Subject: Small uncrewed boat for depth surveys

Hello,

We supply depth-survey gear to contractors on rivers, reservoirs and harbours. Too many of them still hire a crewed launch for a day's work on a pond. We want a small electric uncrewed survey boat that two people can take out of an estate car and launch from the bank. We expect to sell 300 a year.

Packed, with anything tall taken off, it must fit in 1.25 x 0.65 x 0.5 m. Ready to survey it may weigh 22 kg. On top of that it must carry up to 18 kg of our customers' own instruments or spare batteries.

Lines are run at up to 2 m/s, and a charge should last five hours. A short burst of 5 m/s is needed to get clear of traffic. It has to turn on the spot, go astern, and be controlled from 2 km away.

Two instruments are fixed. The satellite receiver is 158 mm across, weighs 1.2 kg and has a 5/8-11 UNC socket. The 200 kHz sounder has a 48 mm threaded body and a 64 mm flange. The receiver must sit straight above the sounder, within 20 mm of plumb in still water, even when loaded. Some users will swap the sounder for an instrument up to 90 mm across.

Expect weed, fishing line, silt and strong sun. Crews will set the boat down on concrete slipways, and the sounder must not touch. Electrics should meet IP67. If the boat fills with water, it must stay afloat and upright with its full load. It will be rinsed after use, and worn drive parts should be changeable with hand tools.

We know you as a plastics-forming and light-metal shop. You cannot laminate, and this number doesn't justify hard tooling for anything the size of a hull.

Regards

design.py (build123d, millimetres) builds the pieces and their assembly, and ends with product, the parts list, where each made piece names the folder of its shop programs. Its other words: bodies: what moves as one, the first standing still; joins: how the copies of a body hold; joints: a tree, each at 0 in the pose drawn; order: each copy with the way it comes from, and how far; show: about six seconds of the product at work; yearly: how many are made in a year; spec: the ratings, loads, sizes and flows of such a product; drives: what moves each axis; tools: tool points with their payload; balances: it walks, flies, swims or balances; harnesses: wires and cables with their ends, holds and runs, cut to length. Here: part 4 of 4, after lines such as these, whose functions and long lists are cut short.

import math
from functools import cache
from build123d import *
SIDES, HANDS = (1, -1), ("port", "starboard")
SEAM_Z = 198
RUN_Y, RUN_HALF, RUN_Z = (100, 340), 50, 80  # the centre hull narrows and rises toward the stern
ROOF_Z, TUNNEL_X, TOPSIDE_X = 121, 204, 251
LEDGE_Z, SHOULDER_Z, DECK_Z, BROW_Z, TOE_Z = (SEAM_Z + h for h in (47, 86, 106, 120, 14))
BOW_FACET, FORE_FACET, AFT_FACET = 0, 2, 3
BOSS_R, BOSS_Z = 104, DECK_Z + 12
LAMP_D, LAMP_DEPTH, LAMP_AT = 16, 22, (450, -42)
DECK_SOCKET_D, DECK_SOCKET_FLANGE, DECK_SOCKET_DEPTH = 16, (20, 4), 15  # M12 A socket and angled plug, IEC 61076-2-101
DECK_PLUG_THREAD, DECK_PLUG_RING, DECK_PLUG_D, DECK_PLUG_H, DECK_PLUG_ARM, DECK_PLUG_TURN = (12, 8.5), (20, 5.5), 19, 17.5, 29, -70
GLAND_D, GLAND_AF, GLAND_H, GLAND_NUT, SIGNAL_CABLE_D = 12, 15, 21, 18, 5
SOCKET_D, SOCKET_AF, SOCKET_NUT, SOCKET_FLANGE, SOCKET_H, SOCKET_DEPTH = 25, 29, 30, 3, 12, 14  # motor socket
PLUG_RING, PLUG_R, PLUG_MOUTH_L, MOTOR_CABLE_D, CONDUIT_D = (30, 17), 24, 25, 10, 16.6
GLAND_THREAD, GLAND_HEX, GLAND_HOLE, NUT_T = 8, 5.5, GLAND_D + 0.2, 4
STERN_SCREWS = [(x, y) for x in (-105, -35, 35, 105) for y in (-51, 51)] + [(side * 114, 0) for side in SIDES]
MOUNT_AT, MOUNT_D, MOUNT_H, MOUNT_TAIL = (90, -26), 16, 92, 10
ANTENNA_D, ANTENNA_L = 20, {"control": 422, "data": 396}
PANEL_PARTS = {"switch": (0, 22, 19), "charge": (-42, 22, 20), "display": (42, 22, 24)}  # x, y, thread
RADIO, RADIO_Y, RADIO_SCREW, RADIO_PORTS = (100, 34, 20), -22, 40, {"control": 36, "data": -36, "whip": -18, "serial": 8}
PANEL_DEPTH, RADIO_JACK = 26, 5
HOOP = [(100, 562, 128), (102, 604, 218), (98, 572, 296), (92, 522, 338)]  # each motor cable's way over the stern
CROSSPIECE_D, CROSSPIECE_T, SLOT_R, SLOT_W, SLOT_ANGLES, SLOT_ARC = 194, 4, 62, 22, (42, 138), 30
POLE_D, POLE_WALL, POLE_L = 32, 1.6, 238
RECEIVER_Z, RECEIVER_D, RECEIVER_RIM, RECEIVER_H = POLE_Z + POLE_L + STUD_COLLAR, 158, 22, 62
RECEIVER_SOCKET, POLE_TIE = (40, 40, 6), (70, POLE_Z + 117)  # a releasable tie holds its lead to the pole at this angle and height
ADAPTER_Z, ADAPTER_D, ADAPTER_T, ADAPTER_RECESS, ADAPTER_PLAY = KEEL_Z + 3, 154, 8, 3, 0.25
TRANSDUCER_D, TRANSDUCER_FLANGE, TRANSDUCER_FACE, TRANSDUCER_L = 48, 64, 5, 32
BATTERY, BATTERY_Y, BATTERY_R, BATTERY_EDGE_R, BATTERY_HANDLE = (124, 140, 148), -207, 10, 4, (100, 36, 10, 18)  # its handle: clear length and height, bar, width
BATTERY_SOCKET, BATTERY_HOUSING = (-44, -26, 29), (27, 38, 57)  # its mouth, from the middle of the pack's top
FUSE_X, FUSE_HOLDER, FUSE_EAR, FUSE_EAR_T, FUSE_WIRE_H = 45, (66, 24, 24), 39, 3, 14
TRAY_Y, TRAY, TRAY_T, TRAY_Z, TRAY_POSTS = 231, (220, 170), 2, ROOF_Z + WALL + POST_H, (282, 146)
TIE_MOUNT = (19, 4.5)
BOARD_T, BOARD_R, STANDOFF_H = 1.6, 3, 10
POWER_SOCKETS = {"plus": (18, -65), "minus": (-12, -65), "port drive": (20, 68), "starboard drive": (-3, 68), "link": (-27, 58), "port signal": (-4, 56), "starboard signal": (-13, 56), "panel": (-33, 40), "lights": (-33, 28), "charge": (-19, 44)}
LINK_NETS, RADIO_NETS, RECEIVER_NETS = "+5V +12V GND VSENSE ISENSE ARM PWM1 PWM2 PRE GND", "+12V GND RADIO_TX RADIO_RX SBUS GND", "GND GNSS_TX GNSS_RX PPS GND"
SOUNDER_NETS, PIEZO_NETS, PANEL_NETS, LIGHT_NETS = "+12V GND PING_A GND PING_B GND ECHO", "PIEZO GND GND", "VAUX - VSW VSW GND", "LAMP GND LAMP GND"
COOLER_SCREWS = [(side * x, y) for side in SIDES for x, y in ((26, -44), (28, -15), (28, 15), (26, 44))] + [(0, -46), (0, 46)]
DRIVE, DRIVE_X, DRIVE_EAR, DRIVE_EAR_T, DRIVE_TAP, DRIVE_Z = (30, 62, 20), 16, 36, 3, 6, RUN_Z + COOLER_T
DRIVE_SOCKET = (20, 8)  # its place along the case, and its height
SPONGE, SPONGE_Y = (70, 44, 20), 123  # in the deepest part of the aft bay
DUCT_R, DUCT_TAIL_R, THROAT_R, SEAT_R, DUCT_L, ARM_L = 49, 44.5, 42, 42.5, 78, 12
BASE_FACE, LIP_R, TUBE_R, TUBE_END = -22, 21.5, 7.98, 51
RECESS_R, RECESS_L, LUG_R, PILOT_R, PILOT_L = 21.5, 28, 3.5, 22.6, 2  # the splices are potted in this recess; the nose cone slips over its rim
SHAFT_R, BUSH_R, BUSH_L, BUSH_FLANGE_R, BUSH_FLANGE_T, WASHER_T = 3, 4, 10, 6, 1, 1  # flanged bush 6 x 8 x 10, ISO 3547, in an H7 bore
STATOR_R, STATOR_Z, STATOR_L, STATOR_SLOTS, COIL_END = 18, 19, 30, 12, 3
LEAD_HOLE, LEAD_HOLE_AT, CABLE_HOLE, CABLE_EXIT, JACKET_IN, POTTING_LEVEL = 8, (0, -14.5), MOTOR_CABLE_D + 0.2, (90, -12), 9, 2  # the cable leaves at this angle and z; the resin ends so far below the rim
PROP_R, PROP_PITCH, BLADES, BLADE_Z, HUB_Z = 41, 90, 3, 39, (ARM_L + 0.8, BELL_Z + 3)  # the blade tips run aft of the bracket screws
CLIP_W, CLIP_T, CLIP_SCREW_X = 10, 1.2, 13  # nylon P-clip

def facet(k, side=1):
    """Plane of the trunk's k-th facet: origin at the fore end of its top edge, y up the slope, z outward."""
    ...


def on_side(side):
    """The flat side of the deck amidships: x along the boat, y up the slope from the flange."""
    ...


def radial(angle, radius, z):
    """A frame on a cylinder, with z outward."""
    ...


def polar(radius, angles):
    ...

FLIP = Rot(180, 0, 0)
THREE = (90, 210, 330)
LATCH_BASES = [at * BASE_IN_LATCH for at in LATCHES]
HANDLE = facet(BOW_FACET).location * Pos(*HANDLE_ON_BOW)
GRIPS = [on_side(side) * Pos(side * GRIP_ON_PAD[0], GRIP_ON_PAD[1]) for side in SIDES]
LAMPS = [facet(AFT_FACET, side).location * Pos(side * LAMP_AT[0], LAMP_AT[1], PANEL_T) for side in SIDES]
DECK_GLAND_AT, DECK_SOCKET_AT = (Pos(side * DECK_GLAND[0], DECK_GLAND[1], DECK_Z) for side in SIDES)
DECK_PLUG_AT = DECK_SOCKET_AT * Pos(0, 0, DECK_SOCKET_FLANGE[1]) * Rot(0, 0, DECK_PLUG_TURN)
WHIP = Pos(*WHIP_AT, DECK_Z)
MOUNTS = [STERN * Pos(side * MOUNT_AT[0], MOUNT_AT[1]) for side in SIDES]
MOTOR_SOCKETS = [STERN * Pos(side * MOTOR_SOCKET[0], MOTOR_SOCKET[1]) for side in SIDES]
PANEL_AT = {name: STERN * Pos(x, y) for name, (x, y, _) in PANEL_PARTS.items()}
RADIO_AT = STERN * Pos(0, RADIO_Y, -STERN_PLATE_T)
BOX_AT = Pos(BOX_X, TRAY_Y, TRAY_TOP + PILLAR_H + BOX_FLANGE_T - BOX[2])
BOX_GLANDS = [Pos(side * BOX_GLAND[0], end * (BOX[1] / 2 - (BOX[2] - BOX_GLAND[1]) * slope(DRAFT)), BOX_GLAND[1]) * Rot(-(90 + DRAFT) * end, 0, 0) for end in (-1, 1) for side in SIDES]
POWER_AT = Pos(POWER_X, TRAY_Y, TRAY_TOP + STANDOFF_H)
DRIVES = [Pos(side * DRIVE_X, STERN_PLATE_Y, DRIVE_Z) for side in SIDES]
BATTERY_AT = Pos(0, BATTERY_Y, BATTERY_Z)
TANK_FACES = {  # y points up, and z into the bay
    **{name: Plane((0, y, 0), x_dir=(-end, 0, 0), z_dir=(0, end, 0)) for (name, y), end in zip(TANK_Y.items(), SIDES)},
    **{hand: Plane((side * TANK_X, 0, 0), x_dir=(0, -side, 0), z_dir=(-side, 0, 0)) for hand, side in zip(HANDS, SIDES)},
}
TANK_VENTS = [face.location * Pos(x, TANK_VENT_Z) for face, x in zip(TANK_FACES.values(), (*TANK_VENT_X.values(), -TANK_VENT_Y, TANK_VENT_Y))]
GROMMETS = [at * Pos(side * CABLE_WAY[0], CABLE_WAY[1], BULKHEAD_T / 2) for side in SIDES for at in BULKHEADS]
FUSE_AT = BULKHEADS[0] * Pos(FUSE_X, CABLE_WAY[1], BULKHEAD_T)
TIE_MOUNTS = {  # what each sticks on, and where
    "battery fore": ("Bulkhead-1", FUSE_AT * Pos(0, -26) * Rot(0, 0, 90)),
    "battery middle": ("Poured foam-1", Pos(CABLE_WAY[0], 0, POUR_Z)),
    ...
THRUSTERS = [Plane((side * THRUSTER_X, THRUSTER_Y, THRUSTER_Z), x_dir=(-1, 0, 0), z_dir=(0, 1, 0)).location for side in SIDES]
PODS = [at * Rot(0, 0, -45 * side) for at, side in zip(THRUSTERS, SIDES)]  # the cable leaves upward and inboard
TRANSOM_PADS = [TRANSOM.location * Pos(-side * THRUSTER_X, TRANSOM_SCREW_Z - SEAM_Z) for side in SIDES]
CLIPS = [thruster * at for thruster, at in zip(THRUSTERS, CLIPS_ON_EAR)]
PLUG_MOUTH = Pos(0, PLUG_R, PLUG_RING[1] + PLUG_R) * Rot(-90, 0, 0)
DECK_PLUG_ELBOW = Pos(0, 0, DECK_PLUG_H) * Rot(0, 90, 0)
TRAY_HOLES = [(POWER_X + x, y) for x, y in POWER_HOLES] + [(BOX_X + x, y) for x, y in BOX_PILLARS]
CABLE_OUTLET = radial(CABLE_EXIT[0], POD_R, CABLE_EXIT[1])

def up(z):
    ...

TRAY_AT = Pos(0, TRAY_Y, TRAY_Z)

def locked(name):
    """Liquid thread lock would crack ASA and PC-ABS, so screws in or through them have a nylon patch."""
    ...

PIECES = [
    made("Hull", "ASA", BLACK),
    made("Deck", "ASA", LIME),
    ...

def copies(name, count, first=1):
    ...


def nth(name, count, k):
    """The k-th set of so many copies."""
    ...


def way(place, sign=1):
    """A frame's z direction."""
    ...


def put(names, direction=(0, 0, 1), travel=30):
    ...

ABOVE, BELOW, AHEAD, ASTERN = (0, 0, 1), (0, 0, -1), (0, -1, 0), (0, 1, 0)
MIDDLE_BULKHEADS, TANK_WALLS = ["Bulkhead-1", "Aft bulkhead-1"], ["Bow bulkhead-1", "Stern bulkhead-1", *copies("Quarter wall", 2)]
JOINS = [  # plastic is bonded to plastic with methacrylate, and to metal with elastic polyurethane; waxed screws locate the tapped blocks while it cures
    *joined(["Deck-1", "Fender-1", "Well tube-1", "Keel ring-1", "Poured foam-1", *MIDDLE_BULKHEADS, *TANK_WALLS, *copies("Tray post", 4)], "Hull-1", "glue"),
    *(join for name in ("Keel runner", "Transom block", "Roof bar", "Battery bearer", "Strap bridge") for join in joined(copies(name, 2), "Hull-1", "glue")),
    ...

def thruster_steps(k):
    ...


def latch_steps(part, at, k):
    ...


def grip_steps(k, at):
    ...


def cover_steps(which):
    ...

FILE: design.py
def tank_steps(k):
    group, at = f"{list(TANK_FACES)[k]} tank wall", TANK_VENTS[k]
    return [{"group": group, "steps": [{"put": [TANK_WALLS[k]]}, put(f"Vent-{k + 2}", way(at)), put(f"Locknut M12-{k + 7}", way(at, -1))]}, put(f"@{group}", ABOVE, DEEP)]


def tie_mount_steps(*bases):
    return [put(f"Tie mount-{n}", way(at), 60) for n, (on, at) in enumerate(TIE_MOUNTS.values(), 1) if on in bases]


DECK_STEPS = [
    {"put": ["Deck-1"]},
    put(["Deck ring-1", "Stern frame-1"], BELOW, 125),
    put(copies("Well block", 3), BELOW, 125),
    *(put(f"{name}-{k + 1}", way(at), 15) for k, side in enumerate(SIDES) for name, at in (("Fore doubler", facet(FORE_FACET, side).location), ("Aft doubler", facet(AFT_FACET, side).location), ("Side pad", on_side(side)))),
    *(put(names, way(HANDLE), 15) for names in (copies("Handle foot", 2), "Handle-1")),
    *(put(names, way(HANDLE, -1), 20) for names in ("Handle backing-1", copies("Bonded seal M4", 2), copies(locked("Handle"), 2))),
    *(step for k, at in enumerate(GRIPS) for step in grip_steps(k, at)),
    *(step for k, at in enumerate(LATCH_BASES) for step in (put(f"Latch backing-{k + 1}", way(at, -1), 15), *latch_steps("Latch base", at, k))),
    *(step for k, at in enumerate(LAMPS) for step in (put(f"{HANDS[k].title()} light-1", way(at)), put(f"Locknut M16-{k + 1}", way(at, -1)))),
    put(["Whip socket-1", "Gland M12-1", "Transducer socket-1"]),
    put(["Whip nut-1", "Locknut M12-1", "Socket nut-1"], BELOW, 15),
    *tie_mount_steps("Deck-1"),
]
TRAY_STEPS = [  # the tray locates its own posts while they are bonded
    {"put": ["Equipment tray-1"]},
    put(copies("Standoff", 6) + copies("Long standoff", 4)),
    put(copies("Standoff nut", len(TRAY_HOLES)) + copies("Tray post", 4), BELOW),
    put(copies(locked("Tray"), 4)),
]
BOX_STEPS = [
    {"put": ["Control box-1"]},
    put(copies("Insert", 12), ABOVE, 50),
    {"group": "sounder board", "steps": [{"put": ["Sounder board-1"]}, put("Screening can-1")]},
    put("@sounder board", ABOVE, 50),
    put("Control board-1", ABOVE, 50),
    put(copies(locked("Board"), 8, 3), ABOVE, 50),
    *(step for k, at in enumerate(BOX_GLANDS) for step in (put(f"Gland M12-{k + 2}", way(at), 25), put(f"Locknut M12-{k + 2}", way(at, -1), 10))),
]
STERN_STEPS = [
    {"put": ["Stern plate-1"]},
    put([*copies("Antenna mount", 2), *copies("Motor socket", 2), "Main switch-1", "Charge socket-1", "Voltage display-1", "Vent-1"]),
    put([*copies("Locknut M16", 2, 3), *copies("Locknut M25", 2), "Locknut M20-1", "Switch nut-1", "Display nut-1", "Locknut M12-6"], BELOW),
    put("Radio-1", BELOW),
    put(copies("Bonded seal M3", 2)),
    put(copies(locked("Radio"), 2)),
]
SOUNDER_STEPS = [
    {"put": ["Crosspiece-1"]},
    put("Pole foot-1"),
    put(copies(locked("Pole"), 4), BELOW),
    put("Pole-1"),
    put("Pole stud-1"),
    put(copies("Stay", 3), BELOW),
    put(copies(locked("Stay"), 3)),
    {"group": "transducer", "steps": [{"put": ["Well adapter-1"]}, put("Transducer-1", BELOW, 40), put("Transducer nut-1")]},
    put("@transducer", BELOW, 40),
    put(copies(locked("Adapter"), 3), BELOW),
]
DEEP = BROW_Z + 10
ORDER = [
    {"put": ["Hull-1"]},
    put(copies("Keel runner", 2), BELOW),
    put(["Keel ring-1", *copies("Roof bar", 2), *copies("Strap bridge", 2)], ABOVE, SEAM_Z),
    {"put": ["Cooler bedding-1"], "in_place": "poured"},
    put(["Cooling plate-1", "Well tube-1"], ABOVE, SEAM_Z),
    put("Clamp ring-1", BELOW, RUN_Z + 5),
    put(copies(locked("Cooler"), len(COOLER_SCREWS)), BELOW, RUN_Z + 15),
    put(copies("Transom block", 2), AHEAD, 15),
    {"group": "fore bulkhead", "steps": [{"put": ["Bulkhead-1"]}, put("Fuse holder-1", AHEAD), put(copies("Fuse holder screw", 2), AHEAD), put(copies("Fuse holder nut", 2), ASTERN)]},
    put("@fore bulkhead", ABOVE, DEEP),
    put("Aft bulkhead-1", ABOVE, DEEP),
    {"put": copies("Battery bearer", 2), "path": [[0, 0, 100], [0, -30, 0], [0, 0, 200]]},
    {"put": ["Poured foam-1"], "in_place": "poured"},
    put(copies("Grommet", 4), AHEAD, 10),
    put(copies("Side foam", 2), ABOVE, DEEP),
    *(step for k in range(len(TANK_WALLS)) for step in tank_steps(k)),
    put("Battery cradle-1", ABOVE, DEEP),
    {"group": "equipment tray", "steps": TRAY_STEPS},
    put("@equipment tray", ABOVE, DEEP),
    *tie_mount_steps("Roof bar-1", "Bulkhead-1", "Poured foam-1", "Equipment tray-1"),
    {"put": [*copies("Adhesive bead", 2), "Bow tank sealant-1", "Aft tank sealant-1"], "in_place": "poured"},
    {"group": "deck", "steps": DECK_STEPS},
    put("@deck", ABOVE, 140),
    {"put": ["Fender-1"], "in_place": "wound"},
    {"put": ["Bilge sponge-1"], "path": [[0, 0, 200], [0, TRAY_Y - SPONGE_Y, 0], [0, 0, 110]]},
    put(copies("Speed controller", 2), ABOVE, DEEP),
    put(copies(locked("Controller"), 4), ABOVE, DEEP),
    put("Power board-1", ABOVE, 180),
    put(copies(locked("Board"), 2) + copies("Hood standoff", 4), ABOVE, 180),
    {"group": "control box", "steps": BOX_STEPS},
    put("@control box", ABOVE, 180),
    put(copies(locked("Box"), 4), ABOVE, 180),
    {"group": "stern plate", "steps": STERN_STEPS},
    put("Stern gasket-1"),
    put("@stern plate", ABOVE, 45),
    put(copies("Bonded seal M4", len(STERN_SCREWS), 3)),
    put(copies(locked("Stern plate"), len(STERN_SCREWS))),
    *(step for k, hand in enumerate(HANDS) for step in ({"group": f"{hand} thruster", "steps": thruster_steps(k)}, put(f"@{hand} thruster", ASTERN, 140), put(nth(locked("Transom"), 4, k), way(TRANSOM_PADS[k]), 20))),
    put(copies(locked("Roof"), 4), BELOW, ROOF_Z + 15),
    put(copies("Motor plug", 2)),
    {"group": "sounder and pole", "steps": SOUNDER_STEPS},
    put("@sounder and pole", ABOVE, DEEP),
    put(copies(locked("Crosspiece"), 3)),
    put("Transducer plug-1"),
    put(["Receiver body-1", "Receiver dome-1"]),
    put("Battery-1", ABOVE, DEEP),
    {"put": ["Battery strap-1"], "in_place": "threaded"},  # under both bridges, which a hand reaches beside the pack
    put("Box gasket-1", ABOVE, 140),
    put("Box lid-1", ABOVE, 140),
    put(copies(locked("Lid"), 4), ABOVE, 140),
    {"put": ["Drip hood-1"], "path": [[0, 0, 30], [-30, 0, 0], [0, 0, 90]]},
    put(copies(locked("Hood"), 4), ABOVE, 140),
    *(step for which in ("fore", "aft") for step in ({"group": f"{which} cover", "steps": cover_steps(which)}, put(f"@{which} cover"))),
    {"put": copies("Latch strap", 6), "in_place": "threaded"},  # each comes riveted in its base, and is now stretched into its keeper
    put(["Control antenna-1", "Data antenna-1", "Whip antenna-1"]),
]

# Supply rails
#   VBAT  29.6 V, 58 A   battery, through the 70 A fuse beside it and the shunt; plug 175 A, leads 100 A, studs 85 A, contactor 80 A
#   VMOT  29.6 V, 58 A   through the contactor and a 35 A fuse to each speed controller (holder 40 A, plug 45 A, leads 54 A); dead unless the deck switch is on and the autopilot precharges (PRE) or arms it (ARM)
#   VCHG  33.6 V, 8 A    charge socket, 10 A fuse and blocking diodes, so that its pins are dead
#   VSW   29.6 V, 1 A    through the deck switch to the voltage display, both converters and the precharge switch
#   +12V  1 A            contactor coil, radio, sounder board and navigation lights
#   +5V   0.3 A          control board and shunt amplifier
# Each motor: its sensorless speed controller, by the motor cable; the controller's pulses come from the control board, by link and drive leads.
#   A supply fuse does not limit the phases, so each controller is set to do it: 23 A lasting, and 34 A (the peak torque) for 10 s. Their plugs bear 45 and 50 A.
# Transducer: the sounder board's transformer, by its screened pair and the deck socket. Receiver (own cell): RS-232 on the control board. Aerials: the radio, by coax.


def spot(place, x=0, y=0, z=0):
    return [round(v, 3) for v in (place * Pos(x, y, z)).position]


def plug(copy, by, place, **more):
    """An end on a bought unit, at a frame whose z points out of the socket and whose x runs along its pins."""
    return {"on": copy, "by": by, "at": spot(place), "out": way(place), "row": [round(v, 5) for v in place.x_axis.direction]} | more


def socket(board_name, ref, **more):
    return {"board": f"{board_name} board-1", "ref": ref} | more


def gripped(copy, place, z=GLAND_H / 2):
    return {"by": copy, "at": spot(place, z=z), "along": way(place)}


def box_entry(k):
    """The hold in the control box's k-th gland, and the end of the jacket just inside it."""
    place = BOX_AT * BOX_GLANDS[k]
    return gripped(f"Gland M12-{k + 2}", place), {"by": "strip", "at": spot(place, z=-GLAND_THREAD - 3), "along": way(place, -1)}


def tied(name, bundle):
    """A bundle of this diameter, tied to one of the stick-on mounts."""
    place = TIE_MOUNTS[name][1]
    return {"tie": f"Tie mount-{list(TIE_MOUNTS).index(name) + 1}", "at": spot(place, z=TIE_MOUNT[1] + bundle / 2), "along": [round(v, 5) for v in place.y_axis.direction]}


COLOURS = ("white", "brown", "green", "yellow", "grey", "pink", "blue", "red", "black")  # DIN 47100
SLEEVES = "red sleeve to port, green to starboard"
AMPS = {"+12V": 0.6, "+5V": 0.2, "GND": 0.8}
BOARD_FIXED, BOX_FIXED = (f"{locked(name)}-1" for name in ("Board", "Box"))
THREADED = {"fitted_in_place": True}


def cores(nets):
    """A last pin on ground is the screen's drain wire."""
    names = nets.split()
    colours = [*COLOURS[: len(names) - 1], "screen" if names[-1] == "GND" else COLOURS[len(names) - 1]]
    return [[net, str(n), str(n), colour, 0 if colour == "screen" else AMPS.get(net, 0.05)] for n, (net, colour) in enumerate(zip(names, colours), 1)]


def tails(nets, a, b):
    """The cores of a cable, from where its jacket ends to their plug."""
    return [[net, f"{a}.{pin}", f"{b}.{pin}", f"AWG28 {colour.replace('screen', 'clear')}", amps] for net, pin, _, colour, amps in cores(nets)]


def signal_cable(nets, a, b):
    return [{"kind": f"{len(nets.split()) - 1}x0.08 screened cable", "d": SIGNAL_CABLE_D, "from": a, "to": b, "cores": cores(nets)}]


def drive_harness(k):
    hand, drive = HANDS[k], DRIVES[k]
    feed = POWER_AT * Pos(*POWER_SOCKETS[f"{hand} drive"])
    return {
        "name": f"{hand.title()} drive leads",
        "after": BOARD_FIXED,
        "ends": {
            "drive": plug(f"Speed controller-{k + 1}", "lead", drive * Pos(0, -DRIVE_SOCKET[0], DRIVE[2]), pitch=6),
            "power": socket("Power", f"J{k + 3}", keyed="either way round serves"),
            "pulse": socket("Power", f"J{k + 9}", keyed=SLEEVES),
        },
        "holds": {"tray": tied(f"{hand} drive", 11)},
        "runs": [["drive", 105, "tray"], ["tray", 120, spot(feed, 0, 14, 56), "power"], ["tray", 120, spot(POWER_AT * Pos(*POWER_SOCKETS[f"{hand} signal"]), 0, 8, 42), "pulse"]],
        "wires": [["GND", "drive.1", "power.1", "6 mm2 silicone black", 29], [f"VDRV{k + 1}", "drive.2", "power.2", "6 mm2 silicone red", 29], [f"PWM{k + 1}", "drive.3", "pulse.1", "AWG26 white", 0.01], ["GND", "drive.4", "pulse.2", "AWG26 black", 0.01]],
    }


PHASES = list(zip("UVW", ("black", "brown", "grey")))


def motor_harness(k):
    """It comes off with the thruster, at the plug on the stern plate."""
    side, pod, d = SIDES[k], PODS[k], MOTOR_CABLE_D
    coil, outlet = pod * Pos(*LEAD_HOLE_AT, STATOR_Z - COIL_END) * FLIP, pod * CABLE_OUTLET
    return {
        "name": f"{HANDS[k].title()} motor cable",
        "after": nth(locked("Guard"), 4, k)[0],
        "ends": {
            "motor": plug(f"Motor stator-{k + 1}", "lead", coil, pins={phase: spot(coil, x, y) for phase, (x, y) in zip("UVW", polar(1.8, THREE))}),
            "jacket": {"by": "strip", "at": spot(outlet, z=-JACKET_IN), "along": way(outlet)},
            "deck": plug(f"Motor socket-{k + 1}", "M23 3", MOTOR_SOCKETS[k] * PLUG_MOUTH * up(PLUG_MOUTH_L), drawn=f"Motor plug-{k + 1}", amps=50, keyed=SLEEVES, after=f"Motor plug-{k + 1}", **THREADED),
        },
        "holds": {
            "potting": {"by": "glue", "on": f"Motor base-{k + 1}", "at": spot(pod, *LEAD_HOLE_AT, BASE_FACE + RECESS_L - 1), "along": list(ASTERN)},
            "outlet": {"by": "glue", "on": f"Motor base-{k + 1}", "at": spot(outlet, z=2), "along": way(outlet)},
            "ear": {"by": f"Cable clip-{k + 1}", "at": spot(CLIPS[k], z=CLIP_T + d / 2), "along": list(ASTERN)},
            "conduit": {"at": spot(Pos(0, CLIP_W, 0) * CLIPS[k], z=CLIP_T + d / 2), "along": list(ASTERN)},
        },
        "runs": [
            {"via": ["motor", 11, "potting"], "cover": "shrink"},
            ["potting", 47, spot(pod, side * (BUSH_FLANGE_R + 4), 0, CABLE_EXIT[1]), "jacket", JACKET_IN + 2, "outlet"],
            {"via": ["outlet", 130, spot(pod * radial(CABLE_EXIT[0], DUCT_R + 6, -6)), "ear"], "cover": "shrink"},  # against chafing on the duct's lip
            ["ear", CLIP_W, "conduit"],
            {"via": ["conduit", 355, *([side * x, y, z] for x, y, z in HOOP), "deck"], "cover": "conduit 12"},
        ],
        "wires": [[phase, f"motor.{phase}", f"jacket.{n}", f"4 mm2 enamelled {colour}", 23] for n, (phase, colour) in enumerate(PHASES, 1)],
        "cables": [{"kind": "3x4 PUR cable", "d": d, "from": "jacket", "to": "deck", "cores": [[phase, str(n), str(n), colour, 23] for n, (phase, colour) in enumerate(PHASES, 1)]}],
    }


def phase_harness(k):
    """Soldered to the socket on the bench, and long enough to be plugged with the stern plate lifted."""
    return {
        "name": f"{HANDS[k].title()} phase leads",
        "after": BOX_FIXED,
        "ends": {
            "socket": plug(f"Motor socket-{k + 1}", "solder", MOTOR_SOCKETS[k] * up(-SOCKET_DEPTH) * FLIP, pitch=7),
            "drive": plug(f"Speed controller-{k + 1}", "Powerpole 3", DRIVES[k] * Pos(0, DRIVE_SOCKET[0], DRIVE[2] + DRIVE_SOCKET[1]), keyed=SLEEVES),
        },
        "runs": [{"via": ["socket", 280, spot(MOTOR_SOCKETS[k], 50 * SIDES[k], 0, -115), "drive"], "cover": "braid"}],
        "wires": [[phase, f"socket.{n}", f"drive.{n}", f"4 mm2 silicone {colour}", 23] for n, (phase, colour) in enumerate(PHASES, 1)],
    }


def radio_port(name, by="SMA"):
    return plug("Radio-1", by, RADIO_AT * Pos(RADIO_PORTS[name], 0, -RADIO[2] - RADIO_JACK) * FLIP, keyed="a marked sleeve on each lead")


COAX = [{"kind": "coax RG316", "d": 2.5, "from": "radio", "to": "aerial"}]
(RECEIVER_GLAND, RECEIVER_JACKET), (SOUNDER_GLAND, SOUNDER_JACKET), (LINK_GLAND, LINK_JACKET), (RADIO_GLAND, RADIO_JACKET) = map(box_entry, range(4))
PANEL_BACK = {name: at * up(-PANEL_DEPTH) * FLIP for name, at in PANEL_AT.items()}
HARNESSES = [
    {
        "name": "Battery leads",
        "after": f"Tie mount-{len(TIE_MOUNTS)}",
        "ends": {
            "pack": plug("Battery-1", "SB175", BATTERY_AT * Pos(*BATTERY_SOCKET) * up(BATTERY[2]) * Rot(-90, 0, 90), after="Battery strap-1"),
            **{end: plug("Fuse holder-1", "ferrule", FUSE_AT * Pos(side * FUSE_HOLDER[0] / 2, 0, FUSE_WIRE_H) * Rot(0, 90 * side, 0)) for end, side in zip(("fuse out", "fuse in"), SIDES)},
            **{pole: socket("Power", ref, by="ring M5", at=spot(POWER_AT, *POWER_SOCKETS[pole], BOARD_T + 2.5), out=list(AHEAD), after=BOARD_FIXED) for pole, ref in (("plus", "J1"), ("minus", "J2"))},
        },
        "holds": {"fore": tied("battery fore", 7.6), "tunnel": tied("battery middle", 15.2)},
        "runs": [
            {"via": ["pack", 125, "fuse in"], "cover": "sleeve"},
            ["fuse out", 175, spot(GROMMETS[0], 0, 4), "tunnel"],
            ["pack", 155, "fore", 220, spot(GROMMETS[0], 0, -4), "tunnel"],
            *(["tunnel", length, spot(GROMMETS[1], x), end] for length, x, end in ((220, 4, "plus"), (240, -4, "minus"))),
        ],
        "wires": [["VPACK", "pack.1", "fuse in.1", "16 mm2 silicone red", 58], ["VBAT", "fuse out.1", "plus.1", "16 mm2 silicone red", 58], ["GND", "pack.2", "minus.1", "16 mm2 silicone black", 58]],
    },
    *map(drive_harness, range(2)),
    *map(motor_harness, range(2)),
    *map(phase_harness, range(2)),
    {
        "name": "Link cable",
        "after": BOX_FIXED,
        "ends": {"control": socket("Control", "J1", **THREADED), "inner": LINK_JACKET, "outer": {"by": "strip", "at": spot(POWER_AT * Pos(*POWER_SOCKETS["link"]), -4, 24, 23), "along": list(AHEAD)}, "power": socket("Power", "J8")},
        "holds": {"gland": LINK_GLAND},
        "runs": [["control", 28, "inner", 21, "gland", 130, [3, TRAY_Y + 122, LINK_GLAND["at"][2]], "outer", 35, "power"]],
        "wires": tails(LINK_NETS, "control", "inner") + tails(LINK_NETS, "outer", "power"),
        "cables": signal_cable(LINK_NETS, "inner", "outer"),
    },
    {
        "name": "Radio cable",
        "after": BOX_FIXED,
        "ends": {"control": socket("Control", "J2", **THREADED), "inner": RADIO_JACKET, "radio": radio_port("serial", "JST GH 6")},
        "holds": {"gland": RADIO_GLAND},
        "runs": [["control", 37, "inner", 21, "gland", 255, spot(RADIO_AT, -55, 15, -125), spot(RADIO_AT, 0, 15, -105), "radio"]],
        "wires": tails(RADIO_NETS, "control", "inner"),
        "cables": signal_cable(RADIO_NETS, "inner", "radio"),
    },
    {
        "name": "Sounder jumper",
        "after": BOX_FIXED,
        "ends": {"control": socket("Control", "J4"), "sounder": socket("Sounder", "J1", keyed="either way round serves")},
        "runs": [["control", 40, "sounder"]],
        "wires": tails(SOUNDER_NETS, "control", "sounder"),
    },
    {
        "name": "Receiver cable",
        "after": "Receiver body-1",
        "ends": {"control": socket("Control", "J3", keyed="its tails reach no other socket", **THREADED), "inner": RECEIVER_JACKET, "receiver": plug("Receiver body-1", "push-pull 5", up(RECEIVER_Z) * Pos(*RECEIVER_SOCKET) * FLIP)},
        "holds": {"gland": RECEIVER_GLAND, "deck": gripped("Gland M12-1", DECK_GLAND_AT), "pole": {"tie": "Pole-1", "at": spot(radial(POLE_TIE[0], (POLE_D + SIGNAL_CABLE_D) / 2, POLE_TIE[1])), "along": list(ABOVE)}},
        "runs": [["control", 27, "inner", 21, "gland", 205, spot(DECK_GLAND_AT, -50, 2, -75), "deck", 192, "pole", 110, "receiver"]],
        "wires": tails(RECEIVER_NETS, "control", "inner"),
        "cables": signal_cable(RECEIVER_NETS, "inner", "receiver"),
    },
    {
        "name": "Sounder lead",
        "after": BOX_FIXED,
        "ends": {"sounder": socket("Sounder", "J2", **THREADED), "inner": SOUNDER_JACKET, "deck": plug("Transducer socket-1", "lead", DECK_SOCKET_AT * up(-DECK_SOCKET_DEPTH) * FLIP)},
        "holds": {"gland": SOUNDER_GLAND},
        "runs": [["sounder", 23, "inner", 21, "gland", 150, "deck"]],
        "wires": tails(PIEZO_NETS, "sounder", "inner"),
        "cables": signal_cable(PIEZO_NETS, "inner", "deck"),
    },
    {
        "name": "Transducer cable",
        "after": "Transducer plug-1",
        "ends": {"deck": plug("Transducer socket-1", "M12 4", DECK_PLUG_AT * DECK_PLUG_ELBOW * up(DECK_PLUG_ARM), drawn="Transducer plug-1", **THREADED), "piezo": plug("Transducer-1", "lead", up(ADAPTER_Z + ADAPTER_RECESS + TRANSDUCER_L))},
        "runs": [["deck", 330, [*polar(SLOT_R, SLOT_ANGLES)[1], BOSS_Z], "piezo"]],
        "cables": signal_cable(PIEZO_NETS, "deck", "piezo"),
    },
    {
        "name": "Stern panel loom",
        "after": BOX_FIXED,
        "ends": {
            "panel": socket("Power", "J6"),
            "charger": socket("Power", "J5"),
            **{name: plug(copy, "solder", PANEL_BACK[name], pitch=6) for name, copy in (("switch", "Main switch-1"), ("charge", "Charge socket-1"), ("display", "Voltage display-1"))},
        },
        "holds": {"deck": tied("panel loom", 5), "fork": {"at": spot(PANEL_BACK["switch"], 10, 12, 70), "along": list(ASTERN)}},
        "runs": [["panel", 180, "deck"], ["charger", 150, "deck"], {"via": ["deck", 175, "fork"], "cover": "braid"}, *(["fork", 95, name] for name in PANEL_PARTS)],
        "wires": [
            ["VAUX", "panel.1", "switch.1", "AWG26 red", 0.6],
            ["VSW", "panel.3", "switch.2", "AWG26 orange", 0.6],
            ["VSW", "panel.4", "display.1", "AWG26 orange", 0.02],
            ["GND", "panel.5", "display.2", "AWG26 black", 0.02],
            ["VCHG", "charger.1", "charge.1", "AWG16 red", 8],
            ["GND", "charger.2", "charge.2", "AWG16 black", 8],
        ],
    },
    {
        "name": "Light leads",
        "after": BOARD_FIXED,
        "ends": {"power": socket("Power", "J7"), **{hand: plug(f"{hand.title()} light-1", "lead", at * up(-LAMP_DEPTH) * FLIP) for hand, at in zip(HANDS, LAMPS)}},
        "holds": {f"{hand} tie": tied(f"{hand} light", 2.4) for hand in HANDS},
        "runs": [["power", 210, spot(POWER_AT, 60, 24, 48), "port tie", 70, "port"], ["power", 135, spot(TRAY_AT, 15, 45, 22), spot(TRAY_AT, 13, 78, 10), "starboard tie", 180, "starboard"]],
        "wires": [[net, f"power.{2 * k + n}", f"{hand}.{n}", f"AWG26 {colour}", 0.03] for k, hand in enumerate(HANDS) for n, net, colour in ((1, "LAMP", "red"), (2, "GND", "black"))],
    },
    *(
        {"name": f"{name.title()} aerial lead", "after": f"{locked('Radio')}-1", "ends": {"radio": radio_port(name), "aerial": plug(f"Antenna mount-{k + 1}", "SMA", MOUNTS[k] * up(-MOUNT_TAIL) * FLIP)}, "runs": [["radio", 100, "aerial"]], "cables": COAX}
        for k, name in enumerate(ANTENNA_L)
    ),
    {
        "name": "Whip aerial lead",
        "after": f"Tie mount-{len(TIE_MOUNTS)}",
        "ends": {"radio": radio_port("whip"), "aerial": plug("Whip socket-1", "SMA", WHIP * up(-MOUNT_TAIL) * FLIP)},
        "holds": {name: tied(f"coax {name}", 2.5) for name in ("middle", "fore", "aft")},
        "runs": [["aerial", 155, "middle", 175, spot(GROMMETS[3]), "fore", 148, "aft", 240, "radio"]],
        "cables": COAX,
    },
]

RPM = 6000

product = {
    "name": "Uncrewed survey boat",
    "yearly": 300,
    "pieces": dict(PIECES),
    "bodies": {"hull": ["Hull-1"]}
    | {
        f"{hand} rotor": [f"{hand.title()} propeller-1", *(f"{name}-{k + 1}" for name in ("Motor rotor", "Rotor bell", "Shaft", "Thrust washer", "Collar", locked("Set"))), *nth(locked("Hub"), 2, k)]
        for k, hand in enumerate(HANDS)
    },
    "joins": JOINS,
    "joints": [{"name": f"{hand} propeller", "type": "hinge", "on": "hull", "moves": f"{hand} rotor", "at": list((at * up(BLADE_Z)).position), "axis": list(AHEAD)} for hand, at in zip(HANDS, THRUSTERS)],
    "drives": [{"joint": f"{hand} propeller", "by": [f"Motor stator-{k + 1}", f"Motor rotor-{k + 1}"], "rated": 1.1, "peak": 1.6, "speed": RPM * 6, "brake": False} for k, hand in enumerate(HANDS)],
    # Instruments hang in the well and under it, and spare packs lie in the bays: the load's centre stays below the seam
    "tools": [{"on": "Well adapter-1", "at": [0, 0, ADAPTER_Z + ADAPTER_T], "payload_kg": 18}],
    "balances": True,  # it floats and swims on the surface
    "order": ORDER,
    "harnesses": HARNESSES,
    "show": [
        {"move": {"port propeller": -1440, "starboard propeller": 1440}, "seconds": 2.5, "steady": True},
        {"move": {"port propeller": -2160, "starboard propeller": 720}, "seconds": 1.5, "steady": True},
        {"move": {"port propeller": -3240, "starboard propeller": 1800}, "seconds": 2, "steady": True},
    ],
    "spec": {"size": [550, 1050, None], "grams": 15600, "volts": 29.6, "watts": 155, "run_hours": 5, "ip": 67, "use": "outdoor, wet", "rpm": RPM},
}
